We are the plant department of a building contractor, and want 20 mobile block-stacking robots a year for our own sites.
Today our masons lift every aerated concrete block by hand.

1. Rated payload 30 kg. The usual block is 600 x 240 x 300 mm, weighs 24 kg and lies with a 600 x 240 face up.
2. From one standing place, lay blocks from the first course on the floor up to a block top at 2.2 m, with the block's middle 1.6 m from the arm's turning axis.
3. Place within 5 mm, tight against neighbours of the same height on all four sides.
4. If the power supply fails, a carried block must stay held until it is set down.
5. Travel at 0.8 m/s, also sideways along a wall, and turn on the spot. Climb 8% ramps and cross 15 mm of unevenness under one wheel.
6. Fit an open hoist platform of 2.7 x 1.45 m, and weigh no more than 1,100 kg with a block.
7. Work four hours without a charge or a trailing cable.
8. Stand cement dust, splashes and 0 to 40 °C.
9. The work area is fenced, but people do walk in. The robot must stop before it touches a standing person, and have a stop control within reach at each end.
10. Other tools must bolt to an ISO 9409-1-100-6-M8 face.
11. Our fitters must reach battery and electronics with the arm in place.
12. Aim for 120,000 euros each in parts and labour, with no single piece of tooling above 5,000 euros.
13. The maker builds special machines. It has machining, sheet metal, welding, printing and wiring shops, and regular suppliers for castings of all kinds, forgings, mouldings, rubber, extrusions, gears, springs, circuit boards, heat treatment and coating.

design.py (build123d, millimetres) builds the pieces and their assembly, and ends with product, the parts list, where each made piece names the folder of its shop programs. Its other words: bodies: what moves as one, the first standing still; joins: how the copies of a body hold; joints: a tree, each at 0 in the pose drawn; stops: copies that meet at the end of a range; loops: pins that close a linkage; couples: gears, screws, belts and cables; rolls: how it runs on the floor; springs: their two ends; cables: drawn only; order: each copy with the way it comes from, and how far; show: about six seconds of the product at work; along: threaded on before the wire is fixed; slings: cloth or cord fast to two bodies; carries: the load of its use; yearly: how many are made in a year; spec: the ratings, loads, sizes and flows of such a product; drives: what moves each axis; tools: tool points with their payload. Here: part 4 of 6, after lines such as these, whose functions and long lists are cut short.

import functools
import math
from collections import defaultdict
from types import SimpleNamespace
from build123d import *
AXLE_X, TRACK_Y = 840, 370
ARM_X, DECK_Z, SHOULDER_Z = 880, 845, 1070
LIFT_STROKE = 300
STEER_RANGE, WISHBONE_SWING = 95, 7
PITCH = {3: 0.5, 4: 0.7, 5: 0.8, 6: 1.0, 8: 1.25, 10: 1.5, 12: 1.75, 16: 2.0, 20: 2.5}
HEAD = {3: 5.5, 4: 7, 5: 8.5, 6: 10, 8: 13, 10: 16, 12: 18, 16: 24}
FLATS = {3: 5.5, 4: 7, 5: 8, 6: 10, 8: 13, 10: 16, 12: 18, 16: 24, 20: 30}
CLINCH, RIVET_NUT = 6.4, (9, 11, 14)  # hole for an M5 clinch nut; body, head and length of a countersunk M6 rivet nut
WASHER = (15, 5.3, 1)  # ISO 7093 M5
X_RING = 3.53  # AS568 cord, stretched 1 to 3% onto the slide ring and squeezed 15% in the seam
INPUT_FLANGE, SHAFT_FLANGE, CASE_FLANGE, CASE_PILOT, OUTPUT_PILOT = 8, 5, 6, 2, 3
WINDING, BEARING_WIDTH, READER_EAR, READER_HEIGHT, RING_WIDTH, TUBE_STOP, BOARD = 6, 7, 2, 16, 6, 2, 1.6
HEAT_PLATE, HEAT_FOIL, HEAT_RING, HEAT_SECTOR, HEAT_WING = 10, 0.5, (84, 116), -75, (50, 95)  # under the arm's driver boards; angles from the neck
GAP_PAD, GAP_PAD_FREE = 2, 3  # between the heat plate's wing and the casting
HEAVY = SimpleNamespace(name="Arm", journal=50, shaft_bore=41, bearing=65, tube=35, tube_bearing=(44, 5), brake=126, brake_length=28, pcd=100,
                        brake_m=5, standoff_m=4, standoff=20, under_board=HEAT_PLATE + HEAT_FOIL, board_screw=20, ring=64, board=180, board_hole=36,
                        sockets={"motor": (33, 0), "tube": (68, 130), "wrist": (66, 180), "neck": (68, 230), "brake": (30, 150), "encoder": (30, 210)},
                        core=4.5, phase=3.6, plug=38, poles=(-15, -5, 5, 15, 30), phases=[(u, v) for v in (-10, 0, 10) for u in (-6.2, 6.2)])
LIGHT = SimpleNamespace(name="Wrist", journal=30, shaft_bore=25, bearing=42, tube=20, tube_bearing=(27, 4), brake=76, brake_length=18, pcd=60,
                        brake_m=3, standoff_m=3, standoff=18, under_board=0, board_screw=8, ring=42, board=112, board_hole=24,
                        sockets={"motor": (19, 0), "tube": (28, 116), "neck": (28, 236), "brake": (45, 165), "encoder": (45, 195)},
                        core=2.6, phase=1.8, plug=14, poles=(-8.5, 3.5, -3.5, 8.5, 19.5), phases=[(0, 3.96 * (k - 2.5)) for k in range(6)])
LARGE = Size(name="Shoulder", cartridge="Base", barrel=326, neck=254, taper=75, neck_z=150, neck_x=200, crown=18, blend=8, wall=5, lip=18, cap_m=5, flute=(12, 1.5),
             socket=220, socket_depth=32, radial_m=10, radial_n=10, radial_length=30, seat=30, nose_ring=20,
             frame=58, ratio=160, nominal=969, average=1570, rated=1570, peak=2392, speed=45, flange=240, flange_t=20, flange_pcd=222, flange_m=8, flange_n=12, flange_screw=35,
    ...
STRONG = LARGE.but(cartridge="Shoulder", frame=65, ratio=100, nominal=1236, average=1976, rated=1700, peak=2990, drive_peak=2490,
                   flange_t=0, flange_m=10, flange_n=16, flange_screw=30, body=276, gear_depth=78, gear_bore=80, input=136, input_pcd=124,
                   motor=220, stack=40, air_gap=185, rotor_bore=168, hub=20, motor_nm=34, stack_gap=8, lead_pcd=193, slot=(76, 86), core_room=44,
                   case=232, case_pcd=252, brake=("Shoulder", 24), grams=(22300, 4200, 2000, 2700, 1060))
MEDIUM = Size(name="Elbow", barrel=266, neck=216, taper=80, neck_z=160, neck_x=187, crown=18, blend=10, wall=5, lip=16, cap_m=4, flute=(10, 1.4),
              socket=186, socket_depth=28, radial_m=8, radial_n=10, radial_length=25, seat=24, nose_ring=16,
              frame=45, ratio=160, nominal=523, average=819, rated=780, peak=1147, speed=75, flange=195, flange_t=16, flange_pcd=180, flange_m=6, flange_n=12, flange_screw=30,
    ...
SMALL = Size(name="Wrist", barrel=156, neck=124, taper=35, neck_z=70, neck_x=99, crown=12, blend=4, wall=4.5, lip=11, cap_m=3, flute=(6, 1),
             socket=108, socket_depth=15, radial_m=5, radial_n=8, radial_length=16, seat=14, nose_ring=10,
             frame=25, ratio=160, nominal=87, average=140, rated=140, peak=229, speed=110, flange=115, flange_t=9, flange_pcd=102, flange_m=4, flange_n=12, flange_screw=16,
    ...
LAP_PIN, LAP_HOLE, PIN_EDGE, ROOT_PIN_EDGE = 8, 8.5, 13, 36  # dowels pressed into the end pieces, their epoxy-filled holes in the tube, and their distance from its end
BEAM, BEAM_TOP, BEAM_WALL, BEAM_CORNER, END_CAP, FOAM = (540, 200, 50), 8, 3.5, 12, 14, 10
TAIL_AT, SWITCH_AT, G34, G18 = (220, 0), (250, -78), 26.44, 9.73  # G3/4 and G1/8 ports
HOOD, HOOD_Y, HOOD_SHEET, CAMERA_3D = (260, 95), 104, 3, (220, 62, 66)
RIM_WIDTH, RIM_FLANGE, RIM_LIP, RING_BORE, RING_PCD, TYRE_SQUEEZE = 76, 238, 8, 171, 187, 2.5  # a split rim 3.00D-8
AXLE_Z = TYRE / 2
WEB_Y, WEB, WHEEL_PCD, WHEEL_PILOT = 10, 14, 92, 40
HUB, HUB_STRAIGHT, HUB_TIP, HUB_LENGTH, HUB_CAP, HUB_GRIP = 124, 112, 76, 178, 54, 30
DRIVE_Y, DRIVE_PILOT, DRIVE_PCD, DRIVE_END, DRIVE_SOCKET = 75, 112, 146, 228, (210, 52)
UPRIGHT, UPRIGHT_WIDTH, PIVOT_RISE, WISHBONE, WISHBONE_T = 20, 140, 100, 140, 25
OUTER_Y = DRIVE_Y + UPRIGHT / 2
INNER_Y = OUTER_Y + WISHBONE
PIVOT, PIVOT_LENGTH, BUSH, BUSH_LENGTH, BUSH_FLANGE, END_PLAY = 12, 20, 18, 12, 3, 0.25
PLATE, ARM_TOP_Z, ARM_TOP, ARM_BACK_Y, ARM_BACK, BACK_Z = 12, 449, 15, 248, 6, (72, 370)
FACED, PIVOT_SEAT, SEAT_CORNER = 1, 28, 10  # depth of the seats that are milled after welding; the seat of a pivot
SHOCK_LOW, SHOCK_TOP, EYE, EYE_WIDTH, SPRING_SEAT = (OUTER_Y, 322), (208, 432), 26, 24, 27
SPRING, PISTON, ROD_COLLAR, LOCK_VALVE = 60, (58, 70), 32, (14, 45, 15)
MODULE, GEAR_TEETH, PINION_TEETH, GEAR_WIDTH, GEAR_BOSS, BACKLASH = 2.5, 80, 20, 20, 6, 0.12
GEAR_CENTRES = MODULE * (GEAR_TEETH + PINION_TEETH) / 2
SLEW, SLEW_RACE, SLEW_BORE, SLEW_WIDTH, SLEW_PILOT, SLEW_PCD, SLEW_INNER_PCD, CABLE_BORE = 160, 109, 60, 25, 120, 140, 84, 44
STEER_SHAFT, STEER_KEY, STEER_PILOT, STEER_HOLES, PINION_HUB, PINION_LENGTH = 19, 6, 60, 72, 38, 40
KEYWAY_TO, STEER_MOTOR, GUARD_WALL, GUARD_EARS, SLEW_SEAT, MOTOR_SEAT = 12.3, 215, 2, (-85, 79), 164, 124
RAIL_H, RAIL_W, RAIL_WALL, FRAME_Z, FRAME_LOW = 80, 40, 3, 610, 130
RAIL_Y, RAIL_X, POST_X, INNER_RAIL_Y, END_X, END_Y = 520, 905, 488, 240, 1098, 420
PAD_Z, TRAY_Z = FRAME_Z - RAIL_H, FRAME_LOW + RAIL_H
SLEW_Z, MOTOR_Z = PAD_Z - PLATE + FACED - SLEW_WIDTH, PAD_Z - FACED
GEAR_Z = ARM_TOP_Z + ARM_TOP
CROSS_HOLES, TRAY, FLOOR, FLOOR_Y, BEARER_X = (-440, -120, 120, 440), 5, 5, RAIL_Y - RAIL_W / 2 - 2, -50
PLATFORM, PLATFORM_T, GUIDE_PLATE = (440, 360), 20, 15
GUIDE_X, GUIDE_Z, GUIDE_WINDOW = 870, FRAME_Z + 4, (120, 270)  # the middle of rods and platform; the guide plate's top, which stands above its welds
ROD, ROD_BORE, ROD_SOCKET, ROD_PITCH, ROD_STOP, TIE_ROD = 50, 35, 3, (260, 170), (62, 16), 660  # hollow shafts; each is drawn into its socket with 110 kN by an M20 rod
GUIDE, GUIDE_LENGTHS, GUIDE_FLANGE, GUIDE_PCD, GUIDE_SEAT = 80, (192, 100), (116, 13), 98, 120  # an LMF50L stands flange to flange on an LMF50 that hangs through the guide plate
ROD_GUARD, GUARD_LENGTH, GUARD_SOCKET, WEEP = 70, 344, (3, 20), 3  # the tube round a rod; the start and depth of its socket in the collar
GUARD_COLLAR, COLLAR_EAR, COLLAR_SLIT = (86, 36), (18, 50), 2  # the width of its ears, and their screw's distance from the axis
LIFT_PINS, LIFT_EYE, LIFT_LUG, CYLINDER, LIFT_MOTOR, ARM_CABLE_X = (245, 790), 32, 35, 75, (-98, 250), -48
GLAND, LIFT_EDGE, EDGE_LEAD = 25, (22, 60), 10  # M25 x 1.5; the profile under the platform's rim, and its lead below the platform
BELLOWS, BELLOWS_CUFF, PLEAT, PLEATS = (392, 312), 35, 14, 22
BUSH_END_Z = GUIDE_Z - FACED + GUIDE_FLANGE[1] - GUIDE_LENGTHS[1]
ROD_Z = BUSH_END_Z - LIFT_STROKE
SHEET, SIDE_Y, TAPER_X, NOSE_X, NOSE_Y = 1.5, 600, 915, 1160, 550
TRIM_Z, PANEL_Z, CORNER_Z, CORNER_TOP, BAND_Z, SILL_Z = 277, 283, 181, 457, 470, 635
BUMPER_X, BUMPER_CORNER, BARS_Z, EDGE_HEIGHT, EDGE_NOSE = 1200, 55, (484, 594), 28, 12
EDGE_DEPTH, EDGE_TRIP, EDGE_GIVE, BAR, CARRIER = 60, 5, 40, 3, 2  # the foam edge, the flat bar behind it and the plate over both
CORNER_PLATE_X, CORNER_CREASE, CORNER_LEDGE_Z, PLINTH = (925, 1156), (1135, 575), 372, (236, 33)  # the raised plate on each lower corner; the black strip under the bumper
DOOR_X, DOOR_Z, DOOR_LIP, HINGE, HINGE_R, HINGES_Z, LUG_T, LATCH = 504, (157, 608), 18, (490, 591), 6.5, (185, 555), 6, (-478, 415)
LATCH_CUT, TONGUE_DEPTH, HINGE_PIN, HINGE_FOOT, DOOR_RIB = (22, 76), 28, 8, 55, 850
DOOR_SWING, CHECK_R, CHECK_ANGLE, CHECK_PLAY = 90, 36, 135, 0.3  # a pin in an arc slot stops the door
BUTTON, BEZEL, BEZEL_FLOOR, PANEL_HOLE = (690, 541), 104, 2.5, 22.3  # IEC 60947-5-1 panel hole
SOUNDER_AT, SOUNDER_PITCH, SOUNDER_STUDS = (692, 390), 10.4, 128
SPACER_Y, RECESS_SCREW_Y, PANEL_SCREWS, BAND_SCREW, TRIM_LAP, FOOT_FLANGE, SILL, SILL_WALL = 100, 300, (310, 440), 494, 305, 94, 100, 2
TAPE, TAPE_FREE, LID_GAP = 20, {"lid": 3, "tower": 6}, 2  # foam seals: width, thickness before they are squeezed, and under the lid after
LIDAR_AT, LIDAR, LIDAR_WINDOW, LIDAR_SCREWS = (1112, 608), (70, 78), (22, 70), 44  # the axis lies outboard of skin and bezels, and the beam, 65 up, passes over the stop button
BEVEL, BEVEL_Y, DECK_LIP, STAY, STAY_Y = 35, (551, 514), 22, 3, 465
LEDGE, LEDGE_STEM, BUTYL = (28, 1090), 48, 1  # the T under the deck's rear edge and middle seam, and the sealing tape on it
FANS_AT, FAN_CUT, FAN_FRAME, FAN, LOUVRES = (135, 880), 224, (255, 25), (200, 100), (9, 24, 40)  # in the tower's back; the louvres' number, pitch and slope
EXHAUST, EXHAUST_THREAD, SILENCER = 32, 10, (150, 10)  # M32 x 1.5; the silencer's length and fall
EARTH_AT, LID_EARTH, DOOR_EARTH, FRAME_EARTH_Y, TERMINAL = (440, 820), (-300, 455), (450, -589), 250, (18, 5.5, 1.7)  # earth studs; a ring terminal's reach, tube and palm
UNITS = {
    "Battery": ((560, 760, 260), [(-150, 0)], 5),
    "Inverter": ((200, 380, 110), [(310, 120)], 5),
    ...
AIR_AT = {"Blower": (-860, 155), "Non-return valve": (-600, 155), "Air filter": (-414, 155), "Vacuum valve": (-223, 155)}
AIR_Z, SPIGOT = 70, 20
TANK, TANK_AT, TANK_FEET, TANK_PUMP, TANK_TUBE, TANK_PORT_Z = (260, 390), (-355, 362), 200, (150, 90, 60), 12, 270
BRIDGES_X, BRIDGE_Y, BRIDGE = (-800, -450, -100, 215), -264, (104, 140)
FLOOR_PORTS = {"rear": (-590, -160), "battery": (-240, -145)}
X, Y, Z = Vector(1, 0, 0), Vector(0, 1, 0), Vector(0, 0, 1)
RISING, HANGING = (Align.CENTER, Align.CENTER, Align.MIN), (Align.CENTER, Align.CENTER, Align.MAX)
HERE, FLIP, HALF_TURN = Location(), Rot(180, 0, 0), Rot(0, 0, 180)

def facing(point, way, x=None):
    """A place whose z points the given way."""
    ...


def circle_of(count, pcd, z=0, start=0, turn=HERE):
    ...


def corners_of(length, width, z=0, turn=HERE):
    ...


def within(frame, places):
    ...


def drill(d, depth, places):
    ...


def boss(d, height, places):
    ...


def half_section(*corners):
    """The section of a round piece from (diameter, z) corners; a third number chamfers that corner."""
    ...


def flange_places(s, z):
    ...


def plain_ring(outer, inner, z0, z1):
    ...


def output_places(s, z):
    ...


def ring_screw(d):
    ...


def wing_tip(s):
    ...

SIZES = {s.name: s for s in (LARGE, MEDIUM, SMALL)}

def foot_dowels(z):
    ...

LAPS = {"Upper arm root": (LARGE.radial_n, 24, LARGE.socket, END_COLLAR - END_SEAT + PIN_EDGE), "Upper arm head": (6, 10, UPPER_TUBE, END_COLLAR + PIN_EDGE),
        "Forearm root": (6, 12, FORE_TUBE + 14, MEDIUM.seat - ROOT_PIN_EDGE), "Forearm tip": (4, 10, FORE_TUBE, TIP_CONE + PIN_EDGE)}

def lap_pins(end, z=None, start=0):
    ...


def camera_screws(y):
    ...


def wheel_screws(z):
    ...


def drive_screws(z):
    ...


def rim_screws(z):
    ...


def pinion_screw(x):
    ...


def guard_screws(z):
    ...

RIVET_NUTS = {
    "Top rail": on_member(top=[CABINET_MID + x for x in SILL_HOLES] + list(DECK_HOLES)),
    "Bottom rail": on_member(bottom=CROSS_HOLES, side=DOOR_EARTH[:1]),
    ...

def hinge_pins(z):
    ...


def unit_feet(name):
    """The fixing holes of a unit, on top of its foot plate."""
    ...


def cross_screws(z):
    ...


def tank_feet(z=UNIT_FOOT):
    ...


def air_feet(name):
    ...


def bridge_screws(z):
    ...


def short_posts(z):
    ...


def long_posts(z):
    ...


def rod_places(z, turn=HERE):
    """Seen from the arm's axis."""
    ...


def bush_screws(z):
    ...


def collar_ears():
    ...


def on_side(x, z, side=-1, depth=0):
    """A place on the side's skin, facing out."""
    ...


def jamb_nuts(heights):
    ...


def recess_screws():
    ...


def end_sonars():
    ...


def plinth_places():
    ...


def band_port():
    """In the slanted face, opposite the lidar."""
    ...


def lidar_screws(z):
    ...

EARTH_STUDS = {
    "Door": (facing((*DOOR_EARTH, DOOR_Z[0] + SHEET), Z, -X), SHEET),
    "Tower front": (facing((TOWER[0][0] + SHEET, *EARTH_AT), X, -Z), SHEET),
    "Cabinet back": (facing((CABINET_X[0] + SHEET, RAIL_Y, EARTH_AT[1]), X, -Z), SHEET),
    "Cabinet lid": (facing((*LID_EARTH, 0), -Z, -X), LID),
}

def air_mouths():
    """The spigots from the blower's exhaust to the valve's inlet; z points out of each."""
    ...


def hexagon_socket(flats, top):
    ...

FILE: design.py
def hexagon(flats, height, bore):
    with BuildPart() as part:
        with BuildSketch():
            RegularPolygon(flats / 2, 6, major_radius=False)
            Circle(bore / 2, mode=Mode.SUBTRACT)
        extrude(amount=height)
    return part.part


def make_cap_screw(m, length):
    with BuildPart() as part:
        revolve(half_section((0, -length), (m, -length), (m, 0), (HEAD[m], 0), (HEAD[m], m), (0, m)), Axis.Z)
        hexagon_socket(0.8 * m, m)
    return part.part


def make_button_screw(m, length):
    head = {5: 9.5, 6: 10.5}[m]
    with BuildPart() as part:
        revolve(half_section((0, -length), (m, -length), (m, 0), (head, 0), (head - 1, 0.22 * m), (0.85 * m, 0.55 * m), (0, 0.55 * m)), Axis.Z)
        hexagon_socket(m - 2, 0.55 * m)
    return part.part


def make_sunk_screw(m, length):
    head = 2.24 * m
    with BuildPart() as part:
        revolve(half_section((0, -length), (m, -length), (m, (m - head) / 2), (head, 0), (0, 0)), Axis.Z)
        hexagon_socket(0.6 * m, 0)
    return part.part


def make_set_screw(m, length):
    with BuildPart() as part:
        Cylinder(m / 2, length, align=HANGING)
        hexagon_socket(m / 2, 0)
    return part.part


def make_dowel(d, length):
    with BuildPart() as part:
        revolve(half_section((0, 0), (d, 0, d / 10), (d, length, d / 10), (0, length)), Axis.Z)
    return part.part


def make_standoff(m, length):
    with BuildPart() as part:
        with BuildSketch():
            RegularPolygon(FLATS[m] / 2, 6, major_radius=False)
        extrude(amount=length)
        boss(m, 2 * m, [FLIP])
        drill(m, 10, [Pos(0, 0, length)])
    return part.part


def make_nut(m):
    return hexagon(FLATS[m], {4: 3.2, 5: 4.7, 6: 5.2, 20: 18}[m], m)


def make_washer():
    return plain_ring(*WASHER[:2], 0, WASHER[2])


def make_lock_nut(m):
    nut, height = {10: (8.4, 11.4), 16: (14.8, 19.6)}[m]
    with BuildPart() as part:
        with BuildSketch():
            RegularPolygon(FLATS[m] / 2, 6, major_radius=False)
        extrude(amount=nut)
        revolve(half_section((0, nut), (0.94 * FLATS[m], nut), (0.8 * FLATS[m], height), (0, height)), Axis.Z)
        Hole(m / 2)
    return part.part


def make_stud(m, length):
    with BuildPart() as part:
        revolve(half_section((0, 0), (m, 0), (m, length, 0.12 * m), (0, length)), Axis.Z)
    return part.part


def make_rivet_nut(m):
    """Drawn before its neck folds to a collar behind the wall."""
    body, head, length = RIVET_NUT
    with BuildPart() as part:
        revolve(half_section((m, -length), (body, -length, 0.4), (body, (body - head) / 2), (head, 0), (1.2 * m, 0), (1.2 * m, -length / 2), (m, -length / 2)), Axis.Z)
    return part.part


def make_clinch_nut(m):
    with BuildPart() as part:
        revolve(half_section((m, -0.9), (CLINCH, -0.9), (CLINCH, 0), (8.7, 0), (8.7, 2), (m, 2)), Axis.Z)
    return part.part


# ---------------------------------------------------------------- Parts list

WHITE, BLUE, BLACK, BRIGHT = "#e8eaee paint", "#0a72d8 paint", "#1b1b1e paint", "anodised aluminium"
ALLOY, ALLOY_SHEET, CASTING = "aluminium 6061-T6", "aluminium 5052-H32", "aluminium A356"
S235, S355, DC01 = "mild steel S235", "structural steel S355", "steel DC01"
PIECES = {}


def made(material, finish, *names, **words):
    for name in names:
        PIECES[name] = {"folder": name.lower().replace(" ", "_"), "material": material, "finish": finish, **words}


def bought(name, sold_as, material, finish, grams, **words):
    PIECES[name] = {"bought": sold_as, "material": material, "finish": finish, "grams": grams, **words}


def xyz(point):
    return [round(v, 4) for v in Vector(point)]


def threads(d, depth, places, male=False, pitch=None):
    return [{"male": male, "d": d, "pitch": pitch or PITCH[d], "from": xyz(at.position), "to": xyz((at * Pos(0, 0, -depth)).position)} for at in places]


made(S235, BLACK, "Top rail", "Bottom rail", "Cross member", "Bearer", "Door post", "Inner rail", "End member", "Keel", "Keel post", "Steering pad", "Guide plate",
     "Hinge lug", "Lift lug", "Bumper bar", "Panel spacer")
made(S355, BLACK, "Steering top", "Steering cheek", "Opposite cheek", "Steering back", "Shock lug", "Wishbone", "Motor plate")
made("alloy steel 42CrMo4", "blackened steel", "Steering gear", "Steering pinion")  # from quenched and tempered bar
made("spring steel", BLACK, "Front spring", "Rear spring")
made("hardened shaft steel", "chrome", "Guide rod")
made(S235, "zinc steel", "Sill spacer", "Deck stay")
made(S355, "zinc steel", "Rod stop")
made(S355, BLUE, "Platform")
made(S235, WHITE, "Door rib")
made("aluminium 6063-T6", WHITE, "Sill")
made("aluminium 6063-T6", "aluminium", "Lid rib", "Rod guard")
made(DC01, WHITE, "Skirt", "Front panel", "Rear panel", "Right corner plate", "Left corner plate", "Corner ledge", "Door", "Deck wall", "Tower front", "Tower back", "Tower side")
made(DC01, BLACK, "Black band", "Bumper carrier", "Right trim", "Left trim", "Plinth strip")
made(ALLOY_SHEET, BLUE, "Right deck cover", "Left deck cover", "Deck hatch", "Service cover")
made(ALLOY, "aluminium", "Short deck post", "Long deck post")
made(ALLOY_SHEET, "aluminium", "Battery tray", "Bay wall", "Equipment floor", "Harness bridge", "Tower spacer", "Guard end")
made(ALLOY_SHEET, WHITE, "Cabinet side", "Cabinet front", "Cabinet back", "Cabinet lid", "Deck ledge", "Camera hood")
made(ALLOY, BLACK, "Rim", "Rim flange")
made(ALLOY, BRIGHT, "Hub cone", "Tool flange", "Post head", "Post tube", "Post foot", "Forearm root")
made("aluminium 6063-T6", BRIGHT, "Suction beam")
made(ALLOY, WHITE, "Arm foot", "Upper arm root", "Upper arm tube", "Upper arm head", "Forearm tube", "Forearm tip", "Hub cap")
made(ALLOY, "#c4161c paint", "Red bezel", folder="bezel")
made(ALLOY, BLUE, "Blue bezel", folder="bezel")
made(CASTING, WHITE, "Base housing", "Shoulder housing", "Elbow housing", "Wrist housing")
made("PA12", WHITE, "Forearm collar")
made("PA12", BLUE, "Beam cap")
made("PA12", "black plastic", "Upper arm clamp", "Forearm clamp", "Gear guard", "Guard collar")
made("foam", "black foam", "Foam seal", "Beam gasket")
for s in SIZES.values():
    made("PA12", BLUE, f"{s.name} cap")
    made("silicone", "#e8eaee plastic", f"{s.name} band")
    made("foam", "#e8eaee plastic", f"{s.name} gasket")
    made("acetal (POM)", "black plastic", f"{s.name} slide ring")
    made("aluminium 7075-T6", BRIGHT, f"{s.name} output flange")
    made("stainless steel 304", "stainless steel", f"{s.name} cable tube")
    bought(f"{s.name} seal", f"X-ring seal AS568-{s.x_ring[0]}, cord {X_RING}, EPDM 70 Shore A", "rubber EPDM", "black rubber", round(s.x_ring[1] / 27))
for s in (LARGE, STRONG, MEDIUM, SMALL):
    made("aluminium 7075-T6", "aluminium", f"{s.cartridge} rotor shaft")
    made(ALLOY, "aluminium", f"{s.cartridge} motor case")
    reducer = f"strain wave reducer, high-torque series, sealed hollow unit {s.frame} with crossed roller bearing, {s.ratio} to 1, {s.nominal} N m, average {s.average}, peak {s.peak}"
    motor = f"frameless torque motor {s.motor} x {s.stack}, 48 V, {s.motor_nm} N m, {s.speed * s.ratio / 6 // 50 * 50:.0f} rpm"
    mounting = threads(s.flange_m, s.flange_thread, flange_places(s, s.back_seat)) if s.from_cap else []
    bought(f"{s.cartridge} reducer case", reducer, "alloy steel", "grey steel", s.grams[0], threads=threads(s.case_m, s.case_screw - 3, circle_of(4, s.case_pcd, s.gear_back, 45)) + mounting)
    bought(f"{s.cartridge} reducer output", reducer, "bearing steel", "bright steel", s.grams[1], threads=threads(s.output_m, s.output_screw - s.web + 3, output_places(s, s.output_z)))
    bought(f"{s.cartridge} reducer input", reducer, "alloy steel", "bright steel", s.grams[2], threads=threads(s.input_m, INPUT_FLANGE - 0.3, circle_of(4, s.input_pcd, s.input_z)))
    bought(f"{s.cartridge} stator", motor, "laminated silicon steel", "copper", s.grams[3])
    bought(f"{s.cartridge} rotor", motor, "steel ring with neodymium magnets", "nickel", s.grams[4])
for s, grams in ((LARGE, (1550, 200)), (STRONG, (1550, 200)), (MEDIUM, (1550, 200)), (SMALL, (380, 70))):
    (name, torque), rear = s.brake, s.rear
    brake = f"spring-applied hollow-shaft brake {torque} N m, 48 V, bore {rear.journal} with two flats"
    bought(f"{name} brake body", brake, "steel", "zinc steel", grams[0], threads=threads(rear.standoff_m, 8, circle_of(3, rear.pcd, rear.brake_length, 60)))
    bought(f"{name} brake disc", brake, "steel", "grey steel", grams[1])
for s, grams in ((LARGE, 11), (MEDIUM, 9)):
    made(ALLOY, "aluminium", f"{s.name} heat plate")
    bought(f"{s.name} gap pad", f"thermal gap pad strip {HEAT_PLATE} x {GAP_PAD_FREE}, 6 W/m K, {wing_tip(s) * math.radians(HEAT_WING[1] - HEAT_WING[0]):.0f} long", "silicone", "grey plastic", grams)
made("silicone", "grey plastic", "Heat foil")  # a glass-reinforced insulating grade of 3 W/m K
for rear, grams in ((HEAVY, (28, 24, 8, 7, 70, 45)), (LIGHT, (14, 12, 3, 3, 30, 25))):
    made("FR4", "green", f"{rear.name} driver board")
    bearing = f"thin section ball bearing {rear.journal} x {rear.bearing} x {BEARING_WIDTH}, sealed"
    steady = f"thin section ball bearing {rear.tube} x {rear.tube_bearing[0]} x {rear.tube_bearing[1]}, shielded"
    encoder = f"dual absolute magnetic encoder {rear.ring}, 18 bit, 5 V"
    bought(f"{rear.name} bearing outer", bearing, "bearing steel", "ground steel", grams[0])
    bought(f"{rear.name} bearing inner", bearing, "bearing steel", "ground steel", grams[1])
    bought(f"{rear.name} tube bearing outer", steady, "bearing steel", "ground steel", grams[2])
    bought(f"{rear.name} tube bearing inner", steady, "bearing steel", "ground steel", grams[3])
    bought(f"{rear.name} encoder reader", encoder, "aluminium", BLACK, grams[4])
    bought(f"{rear.name} motor ring", encoder, "stainless steel", "grey steel", grams[5], threads=threads(3, (rear.ring - rear.journal) / 2, ring_screw(rear.ring)))
    bought(f"{rear.name} output ring", encoder, "stainless steel", "grey steel", grams[5], threads=threads(3, (rear.ring - rear.tube) / 2, ring_screw(rear.ring)))
WHEEL_DRIVE = "servo wheel drive 48 V 1 kW with planetary gearbox 50 to 1, 24 V brake, encoder and flange output, IP65"
STEER_DRIVE = "servo motor 48 V 400 W with planetary gearbox 40 to 1, 24 V brake, absolute encoder and keyed shaft"
SLEWING_RING = "crossed roller slewing bearing 60 x 160 x 25, sealed, tapped rings"
SHOCK_ABSORBER = "oil shock absorber 165 between eyes, with spring seats, end stops and a 10 kN lock-out that 24 V opens"
LIFT_DRIVE = "electric cylinder actuator 48 V 750 W, ball screw, 5 kN, stroke 300, with 24 V brake and end switches"
FLUSH_LATCH = "flush quarter-turn panel latch 28 x 85 with spring detent, snap-in"
STOP_BUTTON = "emergency stop button 22 mm, 40 mm head, collar lit by 24 V, twist release, 2 NC"
ISOLATOR = "battery isolator switch 48 V 200 A, M22 neck, with key"
EDGE_RATING = f"two NC contact chains, trips within {EDGE_TRIP} and gives {EDGE_GIVE}"
PANEL_THREAD = threads(22, 16, [HERE], True, 1)
bought("Tyre", "solid lugged tyre 15 x 4.5-8 with a steel-corded base, for a split rim 3.00D-8", "rubber NR", "black rubber", 8500)
bought("Wheel drive", WHEEL_DRIVE, "steel", BLACK, 9800, threads=threads(10, 16, drive_screws(-DRIVE_Y)))
bought("Wheel drive output", WHEEL_DRIVE, "alloy steel", "zinc steel", 2400, threads=threads(10, 20, wheel_screws(WEB_Y)))
bought("Steering motor", STEER_DRIVE, "steel", BLACK, 3900)
bought("Steering motor shaft", STEER_DRIVE, "alloy steel", "bright steel", 330)
bought("Slewing outer ring", SLEWING_RING, "bearing steel", "ground steel", 2100, threads=threads(8, 18, circle_of(6, SLEW_PCD, SLEW_WIDTH, 30)))
bought("Slewing inner ring", SLEWING_RING, "bearing steel", "ground steel", 1200, threads=threads(8, 20, circle_of(6, SLEW_INNER_PCD, 0, 0, FLIP)))
bought("Shock body", SHOCK_ABSORBER, "aluminium", BLACK, 260)
bought("Shock rod", SHOCK_ABSORBER, "steel", "chrome", 240)
bought("Spring retainer", "slotted spring retainer clip 60 for a 12 rod, stepped", "alloy steel", "zinc steel", 120)
bought("Pivot bush", "flanged sintered bush 12 x 18 x 12, flange 24 x 3", "sintered bronze", "bronze", 16)
bought("Pivot screw", "shoulder screw 12 x 20, M10, ISO 7379, 12.9, zinc flake", "alloy steel 12.9", "zinc steel", 44, threads=threads(10, 16, [HERE], True))
bought("Ball bush", "flanged linear ball bush LMF50LUU, with wipers", "bearing steel", "nickel", 3900)
bought("Lower ball bush", "flanged linear ball bush LMF50UU, with wipers", "bearing steel", "nickel", 2200)
bought("Tie rod", f"threaded rod M20 x {TIE_ROD}, 8.8", "alloy steel 8.8", "zinc steel", 1400, threads=threads(20, TIE_ROD, [FLIP], True))
bought("Lift bellows", f"rectangular pleated bellows {BELLOWS[0]} x {BELLOWS[1]}, opens to 600, with hook-and-loop seam and self-adhesive cuffs", "fabric", "black fabric", 900)
bought("Cable gland", "cable gland M25 x 1.5, long thread, five-hole insert", "brass", "nickel", 60, threads=threads(GLAND, 15, [HERE], True, 1.5))
bought("Lift edge", f"hollow safety edge switch profile {LIFT_EDGE[1]} x {LIFT_EDGE[0]}, {EDGE_RATING}, closed to a frame {PLATFORM[0]} x {PLATFORM[1]}", "rubber EPDM", "black rubber", 850)
bought("Lift cylinder", LIFT_DRIVE, "aluminium", BRIGHT, 11000)
bought("Lift ram", LIFT_DRIVE, "steel", "chrome", 2600)
bought("Latch case", FLUSH_LATCH, "PA6-GF30", "grey plastic", 45)
bought("Latch knob", FLUSH_LATCH, "zinc", "chrome", 26, threads=threads(5, 13, [Pos(0, 0, -TONGUE_DEPTH - 3) * FLIP]))
bought("Latch tongue", "straight cam tongue 40 with 8 square hole", "mild steel", "zinc steel", 19)
bought("Hatch pull", "flush pull handle 54 x 34, snap-in", "ABS", "black plastic", 8)
bought("Stop button", STOP_BUTTON, "PA6", "#e0261c plastic", 50, threads=PANEL_THREAD)
bought("Contact block", STOP_BUTTON, "PA6", "black plastic", 30)
bought("Body camera", "wide-angle panel camera M22, 24 V 2 W, IP67", "aluminium", BLACK, 60, threads=PANEL_THREAD)
bought("Isolator", ISOLATOR, "PA6-GF30", "black plastic", 220, threads=threads(22, 16, [FLIP], True, 1))
bought("Isolator key", ISOLATOR, "PA6-GF30", "#c4161c plastic", 16)
bought("Antenna", "GNSS, 5G and Wi-Fi dome antenna, M22 stud", "ASA", "white plastic", 260, threads=PANEL_THREAD)
bought("Panel nut", "panel nut M22 x 1", "brass", "nickel", 12, threads=threads(22, 5, [FLIP], pitch=1))
bought("Sonar", "ultrasonic ranging sensor, twin head, two switching outputs, 24 V 0.5 W, snap-in, IP67", "PA6", "black plastic", 30)
bought("Touch screen", "7 inch touch panel 24 V 6 W, snap-in", "PC", "black plastic", 600)
bought("Front lidar", "solid-state 3D lidar 24 V 8 W, snap-in", "PC", "black plastic", 300)
bought("Corner lidar", "2D safety lidar, 270 degrees, 5 m protective field, two OSSD outputs, 24 V 4 W", "aluminium", BLACK, 400,
       threads=threads(5, 10, within(Pos(-LIDAR_AT[0], -LIDAR_AT[1]), lidar_screws(0))))
bought("Safety edge", f"skinned foam safety edge switch {EDGE_DEPTH} x {EDGE_HEIGHT}, {EDGE_RATING}, made up to a U {2 * SIDE_Y} wide, IP65", "foam", "black rubber", 750)
bought("Sounder", "voice alarm speaker 116, 24 V 10 W", "ABS", "black plastic", 260)
bought("Axis grommet", "rubber grommet 24 x 30 x 5", "rubber EPDM", "black rubber", 3.5)
bought("Floor grommet", "rubber grommet 70 x 76 x 5", "rubber EPDM", "black rubber", 12)
bought("Band grommet", "rubber grommet 14 x 20 x 1.5", "rubber EPDM", "black rubber", 1.6)
bought("Deck grommet", "push-through membrane grommet 60 x 66 x 1.5, IP65", "rubber EPDM", "black rubber", 12)
bought("Hose grommet", "rubber grommet 36 x 42 x 1.5", "rubber EPDM", "black rubber", 4)
bought("Wall grommet", "rubber grommet strip for 1.5 sheet, 630 long", "rubber EPDM", "black rubber", 16)
bought("Hose cuff", "screw-on hose cuff 25 with worm-drive hose clip", "PVC and stainless steel", "#e6cdb9 plastic", 25)
bought("Exhaust cuff", "silicone hose cuff 25 for hot air to 200 C, with worm-drive hose clip", "silicone and stainless steel", "dark grey plastic", 25)
bought("Washer M5", "large or penny washer ISO7093 M5, 15 x 1, zinc steel", "mild steel", "zinc steel", 1.21)
bought("Ring terminal", "bare ring terminal 6 mm2, M6", "copper", "tin", 3)
bought("Rivet nut M6", "blind rivet nut M6, countersunk head, sheet 1.5-4, steel", "steel", "zinc steel", 4, threads=threads(6, RIVET_NUT[2] / 2, [Pos(0, 0, -RIVET_NUT[2] / 2)]))
bought("Upper arm clip", "pipe clip 35 on a long stud with a two-hole foot", "steel", "zinc steel", 55)
bought("Forearm clip", "pipe clip 35 on a short stud with a two-hole foot", "steel", "zinc steel", 40)
bought("Hose clip", "P-clip 35, nylon", "PA6", "black plastic", 6)
bought("Battery", "LiFePO4 battery pack 48 V 200 Ah with protection board, thermistor, CAN port and fused charging socket", "steel", "dark grey paint", 92000)
bought("Inverter", "sine inverter 48 V to 230 V 1500 W with fuse, residual current breaker, remote port and earth terminals", "aluminium", BRIGHT, 5000)
bought("Arm controller", "robot arm controller 48 V with 24 V logic supply, safe stop input, braking resistor, vision computer and fused 60 A output", "aluminium", "dark grey paint", 9000)
bought("Chassis computer", "fanless vehicle computer 24 V 45 W with fieldbus and current-limited I/O", "aluminium", BLACK, 3600)
bought("Servo drive", "servo driver 48 V 30 A, 75 A peak, with safe torque off, and a 24 V supply for its logic and its 2 A brake output", "aluminium", BLACK, 650)
bought("Contactor", "DC contactor 48 V 200 A with mirror contact, coil 24 V with varistor", "PA6-GF30 V0", "black plastic", 550)
bought("Fuse holder", "fuse holder with 200 A 80 V fuse", "PA6-GF30 V0", "black plastic", 200)
bought("Busbar block", "covered two-pole terminal block 250 A with fused ways", "PA6-GF30 V0", "grey plastic", 900)
bought("Fuse block", "covered feed-through terminal block 250 A with a 40 A and a 20 A fused way", "PA6-GF30 V0", "grey plastic", 450)
bought("Earth bar", "earth terminal bar, four ways", "brass", "nickel", 210)
bought("Converter", "DC converter 48 V to 24 V 720 W", "aluminium", BRIGHT, 1100)
bought("Router", "5G and Wi-Fi router with GNSS receiver, 24 V 8 W", "aluminium", "dark grey paint", 400)
bought("Inertial unit", "inertial sensor, six axes, 24 V 1 W", "aluminium", BRIGHT, 90)
bought("Safety controller", "modular safety controller 24 V, PL e, with two-channel inputs, monitored reset, contactor feedback and timed outputs", "PC", "#e3c21a plastic", 1100)
bought("Precharge unit", "solid-state precharge relay 48 V, limited to 5 A, with bus voltage signal", "aluminium", BLACK, 200)
bought("Buffer battery", "DC buffer supply 24 V 30 A with 5 Ah LiFePO4 battery and protection board", "aluminium", "dark grey paint", 1800)
bought("Control fuses", "covered terminal block 24 V with seven fused ways, 2 to 10 A", "PA6-GF30 V0", "grey plastic", 180)
bought("Push button", "push button 22 mm, momentary, 2 NO, IP67", "stainless steel", "stainless steel", 45, threads=PANEL_THREAD)
bought("Charging inlet", "panel charging socket 48 V 60 A with pilot contact and screw cap, IP67", "PA6-GF30 V0", "black plastic", 190)
bought("Blower", "side-channel vacuum blower 230 V 850 W, 80 m3/h, 28 kPa, with frequency converter, relief valve, silencer and thermal cut-out", "aluminium", "grey paint", 16500)
bought("Non-return valve", "vacuum non-return valve, 25 mm spigots, with a 12 mm push-in port on the held side", "aluminium", BRIGHT, 450)
bought("Vacuum tank", "vacuum reservoir 20 l with standby diaphragm pump 24 V 90 W, 120 l/min, and its vacuum switch", "aluminium", "grey paint", 6500)
bought("Deck tape", f"non-setting butyl tape {LEDGE_STEM} x {BUTYL}, adhesive on both faces, 1450 long", "butyl rubber", "black rubber", 70)
bought("Floor tape", f"non-setting butyl tape {TAPE} x {BUTYL}, adhesive on both faces, {2 * FLOOR_Y:.0f} long", "butyl rubber", "black rubber", 30)
bought("Lid seal", f"self-adhesive closed-cell EPDM foam seal strip {TAPE} x {TAPE_FREE['lid']}, 4860 long", "foam", "black foam", 40)
bought("Tower seal", f"self-adhesive closed-cell EPDM foam seal strip {TAPE} x {TAPE_FREE['tower']}, 2070 long", "foam", "black foam", 35)
bought("Air filter", "vacuum filter with water separator, 25 mm spigots", "steel", BLACK, 900)
bought("Vacuum valve", "3/2 vacuum solenoid valve 24 V 10 W, normally open, vents the tool when powered, 25 mm spigots", "aluminium", BRIGHT, 800)
bought("Fan", f"filter fan {FAN_FRAME[0]} x {FAN_FRAME[0]}, 24 V 19 W, 230 m3/h, with finger guard, and a mat behind hinged louvres, snap-in, IP55", "ABS", "grey plastic", 2000)
bought("Exhaust elbow", "bulkhead elbow fitting M32 x 1.5 with sealing ring, 25 mm spigot and silencer", "aluminium", BRIGHT, 190, threads=threads(EXHAUST, EXHAUST_THREAD, [HERE], True, 1.5))
bought("Exhaust nut", "gland lock nut M32 x 1.5", "brass", "nickel", 14, threads=threads(EXHAUST, 5, [FLIP], pitch=1.5))
bought("Tool camera", "structured-light 3D camera 24 V 12 W, IP65", "aluminium", BRIGHT, 900, threads=threads(5, 9, camera_screws(HOOD_Y)))
bought("Junction box", "sensor junction box, four M8 ports", "PA6", "white plastic", 60)
bought("Hose tail", "hose fitting G3/4 x 25", "aluminium", BRIGHT, 40, threads=threads(G34, BEAM_TOP, [HERE], True, 1.814))
bought("Vacuum switch", "vacuum sensor G1/8, 24 V", "PBT-GF30", "white plastic", 40, threads=threads(G18, 7, [HERE], True, 0.907))
bought("Block", "aerated concrete block 600 x 240 x 300", "aerated concrete", "#a4a5aa paint", 24000, prop=True)
STANDARDS = {"Cap screw": "ISO4762", "Button screw": "ISO7380", "Sunk screw": "ISO10642", "Set screw": "ISO4026", "Dowel": "ISO2338", "Nut": "ISO4032",
             "Lock nut": "ISO7040", "Clinch nut": "CLINCH", "Stud": "STUD"}
for m, length in ((LIGHT.standoff_m, LIGHT.standoff), (HEAVY.standoff_m, HEAVY.standoff)):
    bought(f"Standoff M{m}x{length}", f"hexagon standoff M{m} x {length}, male-female", "brass", "nickel", round(0.07 * m * length, 1),
           threads=threads(m, 2 * m, [HERE], True) + threads(m, 10, [Pos(0, 0, length)]))

# ---------------------------------------------------------------- Assembly

PLACES, BODIES, JOINS, EARTHS = defaultdict(list), defaultdict(list, frame=[]), [], {}
JOINTS, DRIVES, COUPLES, LOOPS, STOPS, SPRINGS, SLINGS, CABLES = [], [], [], [], [], [], [], []


def spot(frame, *point):
    return (frame * Pos(*point)).position


def way_of(frame, way=Z):
    return spot(frame, Vector(way)) - frame.position


class Bench:
    """Copies that are put together in order; places and ways are given in the bench's frame."""

    def __init__(self, frame=HERE, body="frame"):
        self.frame, self.body, self.steps = frame, body, []

    def at(self, frame=HERE, body=None):
        """The same bench, seen from another frame or for another body."""
        view = Bench(self.frame * frame, body or self.body)
        view.steps = self.steps
        return view

    def aside(self, frame=HERE, body=None):
        return Bench(self.frame * frame, body or self.body)

    def copy(self, piece, place=HERE, body=None):
        if piece not in PIECES:
            kind, _, size = piece.rpartition(" ")
            PIECES[piece] = {"bought": f"{STANDARDS[kind]} {size}"}
        PLACES[piece].append(self.frame * place)
        name = f"{piece}-{len(PLACES[piece])}"
        BODIES[body or self.body].append(name)
        return name

    def step(self, names, way=Z, travel=60, path=None, **words):
        if path:
            words["path"] = [xyz(way_of(self.frame, move)) for move in path]
        self.steps.append({"put": names, **(words or {"from": xyz(way_of(self.frame, way)), "travel": travel})})

    def put(self, piece, place=HERE, way=None, travel=60, join=None, to=(), **words):
        """One copy, which comes along its own z unless a way is given."""
        name = self.copy(piece, place)
        self.step([name], way_of(place) if way is None else way, travel, **words)
        JOINS.extend([name, other, join] for other in ([to] if isinstance(to, str) else to))
        return name

    def each(self, piece, places, **words):
        return [self.put(piece, place, **words) for place in places]

    def screws(self, m, length, places, kind="Cap", sunk=2):
        by_way = defaultdict(list)
        for place in places:
            by_way[tuple(xyz(way_of(place)))].append(self.copy(f"{kind} screw M{m}x{length}", place))
        for way, names in by_way.items():
            self.step(names, way, length + sunk)

    def unit(self, parts, place=HERE, way=Z, travel=60, **words):
        """The parts of one bought unit, as (piece, body) or (piece, body, place)."""
        names = [self.copy(piece, own[0] if own else place, body) for piece, body, *own in parts]
        self.step(names, way, travel, **words)
        return names

    def take(self, name, group, way=Z, travel=100, **words):
        self.steps.append({"group": name, "steps": group.steps})
        self.step(["@" + name], way, travel, **words)

    def bolt(self, m, length, middle, grip):
        self.screws(m, length, [middle * Pos(0, 0, grip / 2)])
        self.put(f"Lock nut M{m}", middle * FLIP * Pos(0, 0, grip / 2), travel=length - grip + 2)

    def earth_stud(self, host):
        """The coat is masked under the terminal."""
        place, thickness = EARTH_STUDS[host.rpartition("-")[0]]
        here = self.at(place)
        here.put("Stud M6x10", Pos(0, 0, -thickness), -Z, 12, "press", host)
        here.put("Ring terminal", travel=12)
        here.put("Nut M6", Pos(0, 0, TERMINAL[2]), travel=12)
        EARTHS[host] = here.frame

    def earth_screw(self, host, place, path=None):
        self.put("Ring terminal", place, path=path)
        self.screws(6, 16, [place * Pos(0, 0, TERMINAL[2])])
        EARTHS[host] = self.frame * place

    def pin_lap(self, end, frame, host):
        length = LAPS[end][1]
        self.each(f"Dowel {LAP_PIN}x{length}", [frame * place * Pos(0, 0, -length - 0.3) for place in lap_pins(end)], travel=length + 2, join="press", to=host)

    def through_panel(self, piece, place, thickness=SHEET):
        self.put(piece, place)
        self.put("Panel nut", place * Pos(0, 0, -thickness) * FLIP, travel=NUT_TRAVEL[piece])


NUT_TRAVEL = {"Stop button": 48, "Push button": 40, "Body camera": 30, "Antenna": 16}


def joint(name, on, moves, frame, kind="hinge", **words):
    JOINTS.append({"name": name, "type": kind, "on": on, "moves": moves, "at": xyz(frame.position), "axis": [round(v, 7) for v in way_of(frame)], **words})


def pin(first, second, frame):
    LOOPS.append({"between": [first, second], "at": xyz(frame.position), "axis": xyz(way_of(frame))})

def drive(name, by, rated, peak, speed):
    DRIVES.append({"joint": name, "by": by, "rated": rated, "peak": peak, "speed": speed, "brake": True})


CORNERS = {"front right": (1, -1), "front left": (1, 1), "rear right": (-1, -1), "rear left": (-1, 1)}
SIDES, ENDS = {"right": HERE, "left": HALF_TURN}, {"front": HERE, "rear": HALF_TURN}
LIFT_LUG_Y = (LIFT_EYE + PLATE) / 2 + 2 * END_PLAY


def weld_frame(shop):
    high, low, middle = FRAME_Z - RAIL_H / 2, FRAME_LOW + RAIL_H / 2, (PAD_Z + TRAY_Z) / 2
    across, both = Rot(0, 0, 90), (-1, 1)
    weld = functools.partial(shop.put, way=Z, travel=100, join="weld")
    bottom = {-1: weld("Bottom rail", Pos(0, -RAIL_Y, low))}
    sleepers = {i: weld("Cross member", Pos(i * POST_X, 0, low) * across, to=bottom[-1]) for i in both}
    bottom[1] = weld("Bottom rail", Pos(0, RAIL_Y, low) * HALF_TURN, to=sleepers.values())
    weld("Bearer", Pos(BEARER_X, 0, TRAY_Z - RAIL_W / 2) * across, to=bottom.values())
    top = {j: weld("Top rail", Pos(0, j * RAIL_Y, high), to=[weld("Door post", facing((i * POST_X, j * RAIL_Y, middle), X * i, Z), to=bottom[j]) for i in both]) for j in both}
    weld("Bearer", Pos(BEARER_X, 0, FRAME_Z - RAIL_W / 2) * across, to=top.values())
    inner, ends, lintels = {}, {}, []
    for i, end in zip((1, -1), ENDS.values()):
        lintels.append(weld("Cross member", end * Pos(POST_X, 0, high) * across, to=top.values()))
        for j in both:
            inner[i, j] = weld("Inner rail", end * Pos((POST_X + END_X) / 2, i * j * INNER_RAIL_Y, high), to=lintels[-1])
            weld("Steering pad", facing((i * AXLE_X, j * TRACK_Y, PAD_Z - PLATE / 2), Z, X * i), way=-Z, to=[inner[i, j], top[j]])
        ends[i] = weld("End member", end * Pos(END_X, 0, high) * across, to=[inner[i, j] for j in both])
    post = weld("Keel post", facing((END_X, 0, middle), X, Z), way=-Z, to=ends[1])
    keel = weld("Keel", Pos((POST_X + END_X + RAIL_W) / 2, 0, TRAY_Z - RAIL_W / 2), way=-Z, to=[post, sleepers[1]])
    for j, side in zip(both, SIDES.values()):
        weld("Lift lug", facing((ARM_X, j * LIFT_LUG_Y, LIFT_PINS[0]), -Y, X), to=keel)
        for z, rail in zip(HINGES_Z, (bottom[j], top[j])):
            weld("Hinge lug", side * Pos(HINGE[0], -HINGE[1], z), way=Y * j, to=rail)
    weld("Guide plate", Pos(GUIDE_X, 0, GUIDE_Z - GUIDE_PLATE), to=[inner[1, -1], inner[1, 1], ends[1]])
    for piece, nuts in RIVET_NUTS.items():
        for k, place in enumerate(PLACES[piece], 1):
            if f"{piece}-{k}" not in ("Bearer-1", inner[1, -1], inner[1, 1]):  # their holes are only vents
                shop.each("Rivet nut M6", within(place, nuts), travel=20, join="crimp", to=f"{piece}-{k}")
    shop.earth_screw("Bearer-2", Pos(BEARER_X, FRAME_EARTH_Y, FRAME_Z - RAIL_W) * FLIP, [(0, 0, -200), (0, SIDE_Y, 0)])
    for rail, side in zip(bottom.values(), SIDES.values()):
        shop.earth_screw(rail, side * facing((DOOR_EARTH[0], -RAIL_Y - RAIL_W / 2, low), -Y, -X))
    shop.put("Battery tray", Pos(0, 0, TRAY_Z), -X, 1700)
    for end, lintel in zip(ENDS.values(), lintels):
        shop.at(end).put("Bay wall", join="glue", to=lintel, path=[(0, 0, 1), (-80, 0, 0), (0, 0, 450)])  # bedded in sealant
    shop.screws(6, 20, cross_screws(TRAY_Z + TRAY + SHEET))


def fit_lift(shop):
    fixed = shop.at(Pos(ARM_X, 0, 0))
    moving, grip = fixed.at(body="lift"), 2 * LIFT_LUG_Y + PLATE
    cylinder = fixed.unit([("Lift cylinder", "frame"), ("Lift ram", "lift")], Pos(0, 0, LIFT_PINS[0]), path=[(0, 0, 48), (0, 90, 0), (0, 0, -740)])
    fixed.bolt(16, 80, facing((0, 0, LIFT_PINS[0]), Y), grip)
    for place in rod_places(BUSH_END_Z + GUIDE_LENGTHS[1]):
        fixed.put("Lower ball bush", place * FLIP, Z, 120)
        fixed.put("Ball bush", place)  # both float on their screws, which are tightened with the rod in them
        fixed.screws(8, 40, within(place, bush_screws(GUIDE_FLANGE[1])), sunk=100)
    shop.each("Short deck post", short_posts(GUIDE_Z))
    shop.screws(6, 25, [place * FLIP for place in short_posts(GUIDE_Z - GUIDE_PLATE)])
    table = moving.aside()
    platform = table.put("Platform", Pos(0, 0, DECK_Z))
    table.each("Lift lug", [facing((0, j * LIFT_LUG_Y, LIFT_PINS[1]), Y, X) for j in (-1, 1)], way=-Z, join="weld", to=platform)
    table.put("Cable gland", Pos(ARM_CABLE_X, 0, DECK_Z - PLATFORM_T) * FLIP)
    table.put("Lift edge", Pos(GUIDE_X - ARM_X, 0, DECK_Z - PLATFORM_T), -Z, 80, "glue", platform)
    table.each("Tie rod", rod_places(DECK_Z - TIE_ROD), way=-Z)
    table.each("Guide rod", rod_places(ROD_Z), way=-Z, travel=TIE_ROD)
    table.each("Dowel 8x20", foot_dowels(DECK_Z - 10), join="press", to=platform)
    moving.take("lift table", table, travel=TIE_ROD)
    moving.bolt(16, 80, facing((0, 0, LIFT_PINS[1]), Y), grip)
    moving.each("Rod stop", rod_places(ROD_Z), way=-Z)
    moving.each("Nut M20", rod_places(ROD_Z - ROD_STOP[1], FLIP))
    for k, place in reversed(list(enumerate(rod_places(BUSH_END_Z), 1))):  # ears outboard, the screws' heads to the rear
        place *= HERE if place.position.Y > 0 else HALF_TURN
        head, nut = sorted(within(place, collar_ears()), key=lambda ear: ear.position.X)
        guard = fixed.aside(place)
        tube = guard.put("Rod guard", Pos(0, 0, -GUARD_SOCKET[0]))
        guard.put("Guard end", Pos(0, 0, -GUARD_SOCKET[0] - GUARD_LENGTH), -Z, join="weld", to=tube)
        JOINS.append([guard.put("Guard collar", join="glue", to=tube), f"Lower ball bush-{k}", "clamp"])
        fixed.take(f"rod guard {k}", guard, -Z, GUARD_LENGTH + 2 * GUARD_COLLAR[1])
        fixed.screws(5, 25, [head])
        fixed.put("Nut M5", nut, travel=10)
    bellows = fixed.put("Lift bellows", Pos(GUIDE_X - ARM_X, 0, GUIDE_Z), join="glue", to=["Guide plate-1", platform], in_place="opened")  # at its seam
    SLINGS.append([bellows, "frame", "lift"])
    joint("lift", "frame", "lift", Pos(ARM_X, 0, LIFT_PINS[1]), "slide", range=[0, LIFT_STROKE])
    STOPS.append({"joint": "lift", "at": LIFT_STROKE, "between": ["Rod stop-1", "Lower ball bush-1"]})
    drive("lift", cylinder, 5000, 8000, 50)


def module_frame(i, j):
    return Pos(i * AXLE_X, j * TRACK_Y, 0) * (HALF_TURN if j > 0 else HERE)


def fit_wheel_module(shop, corner, i, j):
    arm, lower, upper, upright, wheel, damper, rod, pinion = (f"{corner} {word}" for word in (
        "steering", "lower wishbone", "upper wishbone", "upright", "wheel", "damper", "damper rod", "pinion"))
    frame = module_frame(i, j)
    bench, gap = Bench(frame, arm), EYE_WIDTH / 2 + 2 * END_PLAY
    top = bench.put("Steering top", Pos(0, 0, ARM_TOP_Z))
    bench.each("Shock lug", [facing((k * (gap + PLATE / 2), *SHOCK_TOP), -X, Y) for k in (-1, 1)], way=-Z, join="weld", to=top)
    cheeks = [bench.put(piece, facing((k * ((UPRIGHT_WIDTH - PLATE) / 2 + FACED), 0, 0), X, Y), -Z, join="weld", to=top) for piece, k in (("Steering cheek", 1), ("Opposite cheek", -1))]
    bench.put("Steering back", facing((0, ARM_BACK_Y, sum(BACK_Z) / 2), -Y, X), way=Y, join="weld", to=cheeks)
    guard = Pos(i * AXLE_X, j * TRACK_Y, PAD_Z - PLATE) * (HERE if i > 0 else HALF_TURN)
    bench.at(body="frame").put("Gear guard", frame.inverse() * guard)
    gear = bench.put("Steering gear", Pos(0, 0, GEAR_Z))
    bench.unit([("Slewing outer ring", "frame"), ("Slewing inner ring", arm)], Pos(0, 0, SLEW_Z))
    bench.screws(8, 60, circle_of(6, SLEW_INNER_PCD, ARM_TOP_Z, 0, FLIP))

    def pivots(y, z, x=UPRIGHT_WIDTH / 2, outward=1):
        return [facing((k * x, y, z), X * k * outward) for k in (-1, 1)]

    heights = {lower: AXLE_Z - PIVOT_RISE, upper: AXLE_Z + PIVOT_RISE}
    for body, z in heights.items():
        link = bench.aside(body=body)
        wishbone = link.put("Wishbone", Pos(0, (OUTER_Y + INNER_Y) / 2, z))
        for y in (OUTER_Y, INNER_Y):
            link.each("Pivot bush", pivots(y, z, UPRIGHT_WIDTH / 2 + END_PLAY + BUSH_FLANGE, -1), travel=20, join="press", to=wishbone)
        bench.take(body, link, -Y)
        bench.each("Pivot screw", pivots(INNER_Y, z))
    high, low = Vector(0, *SHOCK_TOP), Vector(0, *SHOCK_LOW)
    down, up = facing(high, low - high, X), facing(low, high - low, X)
    strut = bench.aside(body=damper)
    shock = strut.unit([("Shock body", damper, down), ("Shock rod", rod, up)])
    spring = strut.at(body=arm).put("Front spring" if i > 0 else "Rear spring", down * Pos(0, 0, SPRING_SEAT), travel=160)
    strut.at(up, rod).put("Spring retainer", join="clamp", to=shock[1], path=[(0, 0, 3.5), (-SPRING, 0, 0)])  # goes in with the spring pressed back
    bench.take(damper, strut, -Y, 300)
    bench.bolt(10, 65, facing(high, X), 2 * (gap + PLATE))
    axle = facing((0, 0, AXLE_Z), -Y, X)
    hub = bench.aside(axle, upright)
    hub.put("Motor plate", Pos(0, 0, -OUTER_Y))
    traction = hub.unit([("Wheel drive", upright), ("Wheel drive output", wheel)], travel=170)
    hub.screws(10, 35, drive_screws(-DRIVE_Y - UPRIGHT))
    bench.take(upright, hub, -Y, 320)
    for z in heights.values():
        bench.at(body=upright).each("Pivot screw", pivots(OUTER_Y, z))
    bench.at(body=upright).bolt(10, 65, facing(low, X), 2 * (gap + PLATE))
    tyre = bench.aside(axle, wheel)
    tyre.put("Tyre", travel=130, join="press", to=tyre.put("Rim"))
    tyre.put("Rim flange", Pos(0, 0, RIM_WIDTH / 2))
    tyre.screws(6, 20, rim_screws(RIM_WIDTH / 2 + RIM_LIP))
    hub = bench.at(axle, wheel)
    hub.take(wheel, tyre)
    cone = hub.put("Hub cone", Pos(0, 0, WEB_Y + WEB))
    hub.screws(10, 60, wheel_screws(WEB_Y + WEB + HUB_GRIP))
    hub.put("Hub cap", Pos(0, 0, WEB_Y + WEB + HUB_LENGTH), join="press", to=cone)
    shop.take(f"{corner} module", bench, -Z, 400)
    shop.at(frame).screws(8, 25, circle_of(6, SLEW_PCD, PAD_Z, 30))
    shop.at(guard).screws(5, 25, guard_screws(PLATE))
    shop.at(guard).each("Nut M5", [place * FLIP for place in guard_screws(-6)], travel=100)

    seat = Pos(i * (AXLE_X - GEAR_CENTRES), j * TRACK_Y, MOTOR_Z)
    gearmotor, meshed = Bench(seat, pinion), Rot(0, 0, 180 / PINION_TEETH)
    steering = gearmotor.unit([("Steering motor", "frame"), ("Steering motor shaft", pinion, meshed)])
    on_shaft = gearmotor.at(meshed * Pos(0, 0, GEAR_Z + GEAR_BOSS / 2 - MOTOR_Z))
    small_gear = on_shaft.put("Steering pinion", way=-Z)
    on_shaft.screws(5, 6, [pinion_screw(KEYWAY_TO - 0.3 + 6)], "Set")
    shop.take(pinion, gearmotor, travel=160)
    shop.at(seat).screws(8, 25, corners_of(STEER_HOLES, STEER_HOLES, 12))

    joint(arm, "frame", arm, frame * Pos(0, 0, SLEW_Z), range=[-STEER_RANGE, STEER_RANGE])
    joint(pinion, "frame", pinion, seat)
    joint(lower, arm, lower, frame * facing((0, INNER_Y, heights[lower]), -X), range=[-WISHBONE_SWING, WISHBONE_SWING])
    joint(upright, lower, upright, frame * facing((0, OUTER_Y, heights[lower]), X), range=[-WISHBONE_SWING, WISHBONE_SWING])
    joint(upper, arm, upper, frame * facing((0, INNER_Y, heights[upper]), -X), range=[-WISHBONE_SWING, WISHBONE_SWING])
    joint(damper, arm, damper, frame * facing(high, X))
    joint(rod, damper, rod, frame * down, "slide")
    joint(wheel, upright, wheel, facing(spot(frame, 0, 0, AXLE_Z), Y))
    pin(upper, upright, frame * facing((0, OUTER_Y, heights[upper]), X))
    pin(rod, upright, frame * facing(low, X))
    STOPS.extend({"joint": hinge, "at": k * WISHBONE_SWING, "between": shock[::-1]} for hinge in (lower, upright, upper) for k in (-1, 1))
    SPRINGS.append({"copy": spring, "from": [damper, xyz(spot(frame * down, 0, 0, SPRING_SEAT))], "to": [rod, xyz(spot(frame * up, 0, 0, SPRING_SEAT))]})
    COUPLES.append({"follows": pinion, "drive": arm, "ratio": -GEAR_TEETH / PINION_TEETH, "between": [small_gear, gear]})
    drive(arm, steering, 170, 400, 90)  # 1.27 N m x 40 x 4 x 0.85
    drive(wheel, traction, 140, 400, 305)  # 3.18 N m x 50 x 0.9; 1 m/s


def fit_unit(shop, name, z, path=None):
    for x, y in UNITS[name][1]:
        shop.put(name, Pos(x, y, z), travel=120, path=path)
        shop.screws(5, 8, within(Pos(x, y, z), unit_feet(name)))


def fit_supply(shop):
    """Battery and inverter go in and out by a door opening."""
    for name in list(UNITS)[:2]:
        fit_unit(shop, name, TRAY_Z + TRAY, [(0, 0, 10), (0, -2 * SIDE_Y, 0)])


def fit_equipment(shop):
    bench = Bench(Pos(0, 0, FRAME_Z))
    plate = bench.put("Equipment floor")
    bench.each("Long deck post", long_posts(FLOOR))
    bench.screws(6, 16, [place * FLIP for place in long_posts(0)])
    shop.take("floor", bench, travel=260)
    floor = shop.at(Pos(0, 0, FRAME_Z + FLOOR))
    floor.each("Floor grommet", [Pos(*at) for at in FLOOR_PORTS.values()], join="snap", to=plate)
    floor.each("Axis grommet", [Pos(-AXLE_X, j * TRACK_Y) for j in (-1, 1)], join="snap", to=plate)
    floor.screws(6, 20, cross_screws(0))
    for name in list(UNITS)[2:]:
        fit_unit(shop, name, FRAME_Z + FLOOR)
    for name, at in AIR_AT.items():
        floor.put(name, Pos(*at), travel=200)
        floor.screws(5, 8, within(Pos(*at), air_feet(name)))
    for k, mouth in enumerate(air_mouths()):
        shop.put("Hose cuff" if k else "Exhaust cuff", mouth, travel=SPIGOT + 2, join="clamp", to=f"{list(AIR_AT)[k // 2]}-1")
    for x in BRIDGES_X:
        floor.put("Harness bridge", Pos(x, BRIDGE_Y), travel=200)
        floor.screws(5, 8, within(Pos(x, BRIDGE_Y), bridge_screws(STAY)))
    floor.put("Vacuum tank", Pos(*TANK_AT), travel=200)
    floor.screws(5, 8, within(Pos(*TANK_AT), tank_feet()))


def fit_end(shop, name, end):
    def clinch(bench, panel, heights):
        bench.each("Clinch nut M5", jamb_nuts(heights), travel=10, join="press", to=panel)

    def screw_to_posts(heights):
        for nut in jamb_nuts(heights):
            here.put("Button screw M5x8", nut * Pos(0, 0, -SHEET - RAIL_WALL) * FLIP, path=[(-70, 0, 0), (0, -nut.position.Y / 5, 0), (0, 0, 560)])

    here, bumper, apron = shop.at(end), Bench(end), Bench(end)
    black = bumper.put("Black band")
    bars = []
    for z in BARS_Z:
        carrier = bumper.put("Bumper carrier", Pos(0, 0, z + EDGE_HEIGHT / 2), X, 260, "weld", black)
        bars.append(bumper.put("Bumper bar", Pos(0, 0, z), X, 260, "weld", carrier))
    clinch(bumper, black, [BAND_SCREW])
    bumper.put("Band grommet", band_port(), travel=120, join="snap", to=black)
    bumper.put("Corner lidar", Pos(*LIDAR_AT, BARS_Z[0] + EDGE_HEIGHT / 2 + CARRIER), X, 120)
    bumper.screws(5, 10, lidar_screws(BARS_Z[0] + EDGE_HEIGHT / 2), "Button")
    for z, bar in zip(BARS_Z, bars):
        bumper.put("Safety edge", Pos(0, 0, z), X, 260, "glue", bar)  # bonded to the bar and under the carrier's rim
    for side, bezel, piece in ((-1, "Blue bezel", "Body camera"), (1, "Red bezel", "Stop button")):
        bumper.put(bezel, on_side(*BUTTON, side))
        bumper.through_panel(piece, on_side(*BUTTON, side, -BEZEL_FLOOR), SHEET + BEZEL_FLOOR)
    bumper.put("Contact block", on_side(*BUTTON, 1, -BEZEL_FLOOR), -Y, 30)
    here.take(f"{name} bumper", bumper, X, 700)
    here.screws(6, 16, recess_screws(), "Button")
    screw_to_posts([BAND_SCREW])

    panel = apron.put(f"{name.title()} panel")
    for j, hand, turn in ((-1, "Right", HERE), (1, "Left", FLIP)):
        ledge = apron.put("Corner ledge", Pos(0, 0, CORNER_LEDGE_Z - SHEET / 2) * turn, Y * j, join="weld", to=panel)
        apron.put(f"{hand} corner plate", way=Y * j, join="weld", to=[panel, ledge])
    if name == "rear":
        inside = apron.at(on_side(*SOUNDER_AT, 1, SHEET) * FLIP)
        inside.each("Stud M4x10", circle_of(2, SOUNDER_STUDS, -SHEET), way=-Z, join="press", to=panel)
        inside.put("Sounder")
        inside.each("Nut M4", circle_of(2, SOUNDER_STUDS, 3))
    clinch(apron, panel, PANEL_SCREWS)
    apron.put("Right trim", way=-Z, travel=130, join="glue", to=panel)  # acrylic foam tape
    apron.put("Left trim", way=-Z, travel=130, join="glue", to=panel)
    apron.each("Plinth strip", plinth_places(), join="glue", to=panel)
    apron.each("Sonar", end_sonars(), join="snap", to=panel)
    here.take(f"{name} apron", apron, X, 700)
    screw_to_posts(PANEL_SCREWS)
    for j in (-1, 1):
        here.put("Panel spacer", Pos(END_X, j * SPACER_Y, CORNER_TOP), path=[(0, j * 60, 0), (0, 0, -360)])
        here.screws(6, 90, [Pos(END_X, j * SPACER_Y, CORNER_TOP - SHEET) * FLIP])


def fit_door(shop, k, name, side):
    leaf, tongue, here = f"{name} door", f"{name} latch", shop.at(side)
    hinges = [Pos(HINGE[0], -HINGE[1], z) for z in HINGES_Z]
    for n, hinge in enumerate(hinges):
        pins = here.each(f"Dowel {HINGE_PIN}x20", within(hinge, hinge_pins(0)), travel=20, join="press", to=f"Hinge lug-{2 * k + n + 1}")
    bench = Bench(side, leaf)
    door = bench.put("Door")
    ribs = bench.each("Door rib", within(Pos(0, 0, PLATE), hinges), way=Y, join="weld", to=door)  # stitch welds
    bench.earth_stud(door)
    latch = bench.unit([("Latch case", leaf), ("Latch knob", tongue)], on_side(*LATCH), -Y)
    cam = bench.at(on_side(*LATCH), tongue)
    cam.put("Latch tongue", way=-Z)
    cam.screws(5, 10, [Pos(0, 0, -TONGUE_DEPTH - 3) * FLIP], "Button")
    JOINS.append([latch[0], door, "snap"])
    here.take(leaf, bench, path=[(0, 0, 9), (0, -60, 0)])
    joint(leaf, "frame", leaf, side * hinges[0], range=[0, DOOR_SWING], after={tongue: 90}, holds_by="hand")
    joint(tongue, leaf, tongue, side * on_side(*LATCH), holds_by=latch)
    STOPS.append({"joint": leaf, "at": DOOR_SWING, "between": [ribs[1], pins[1]]})
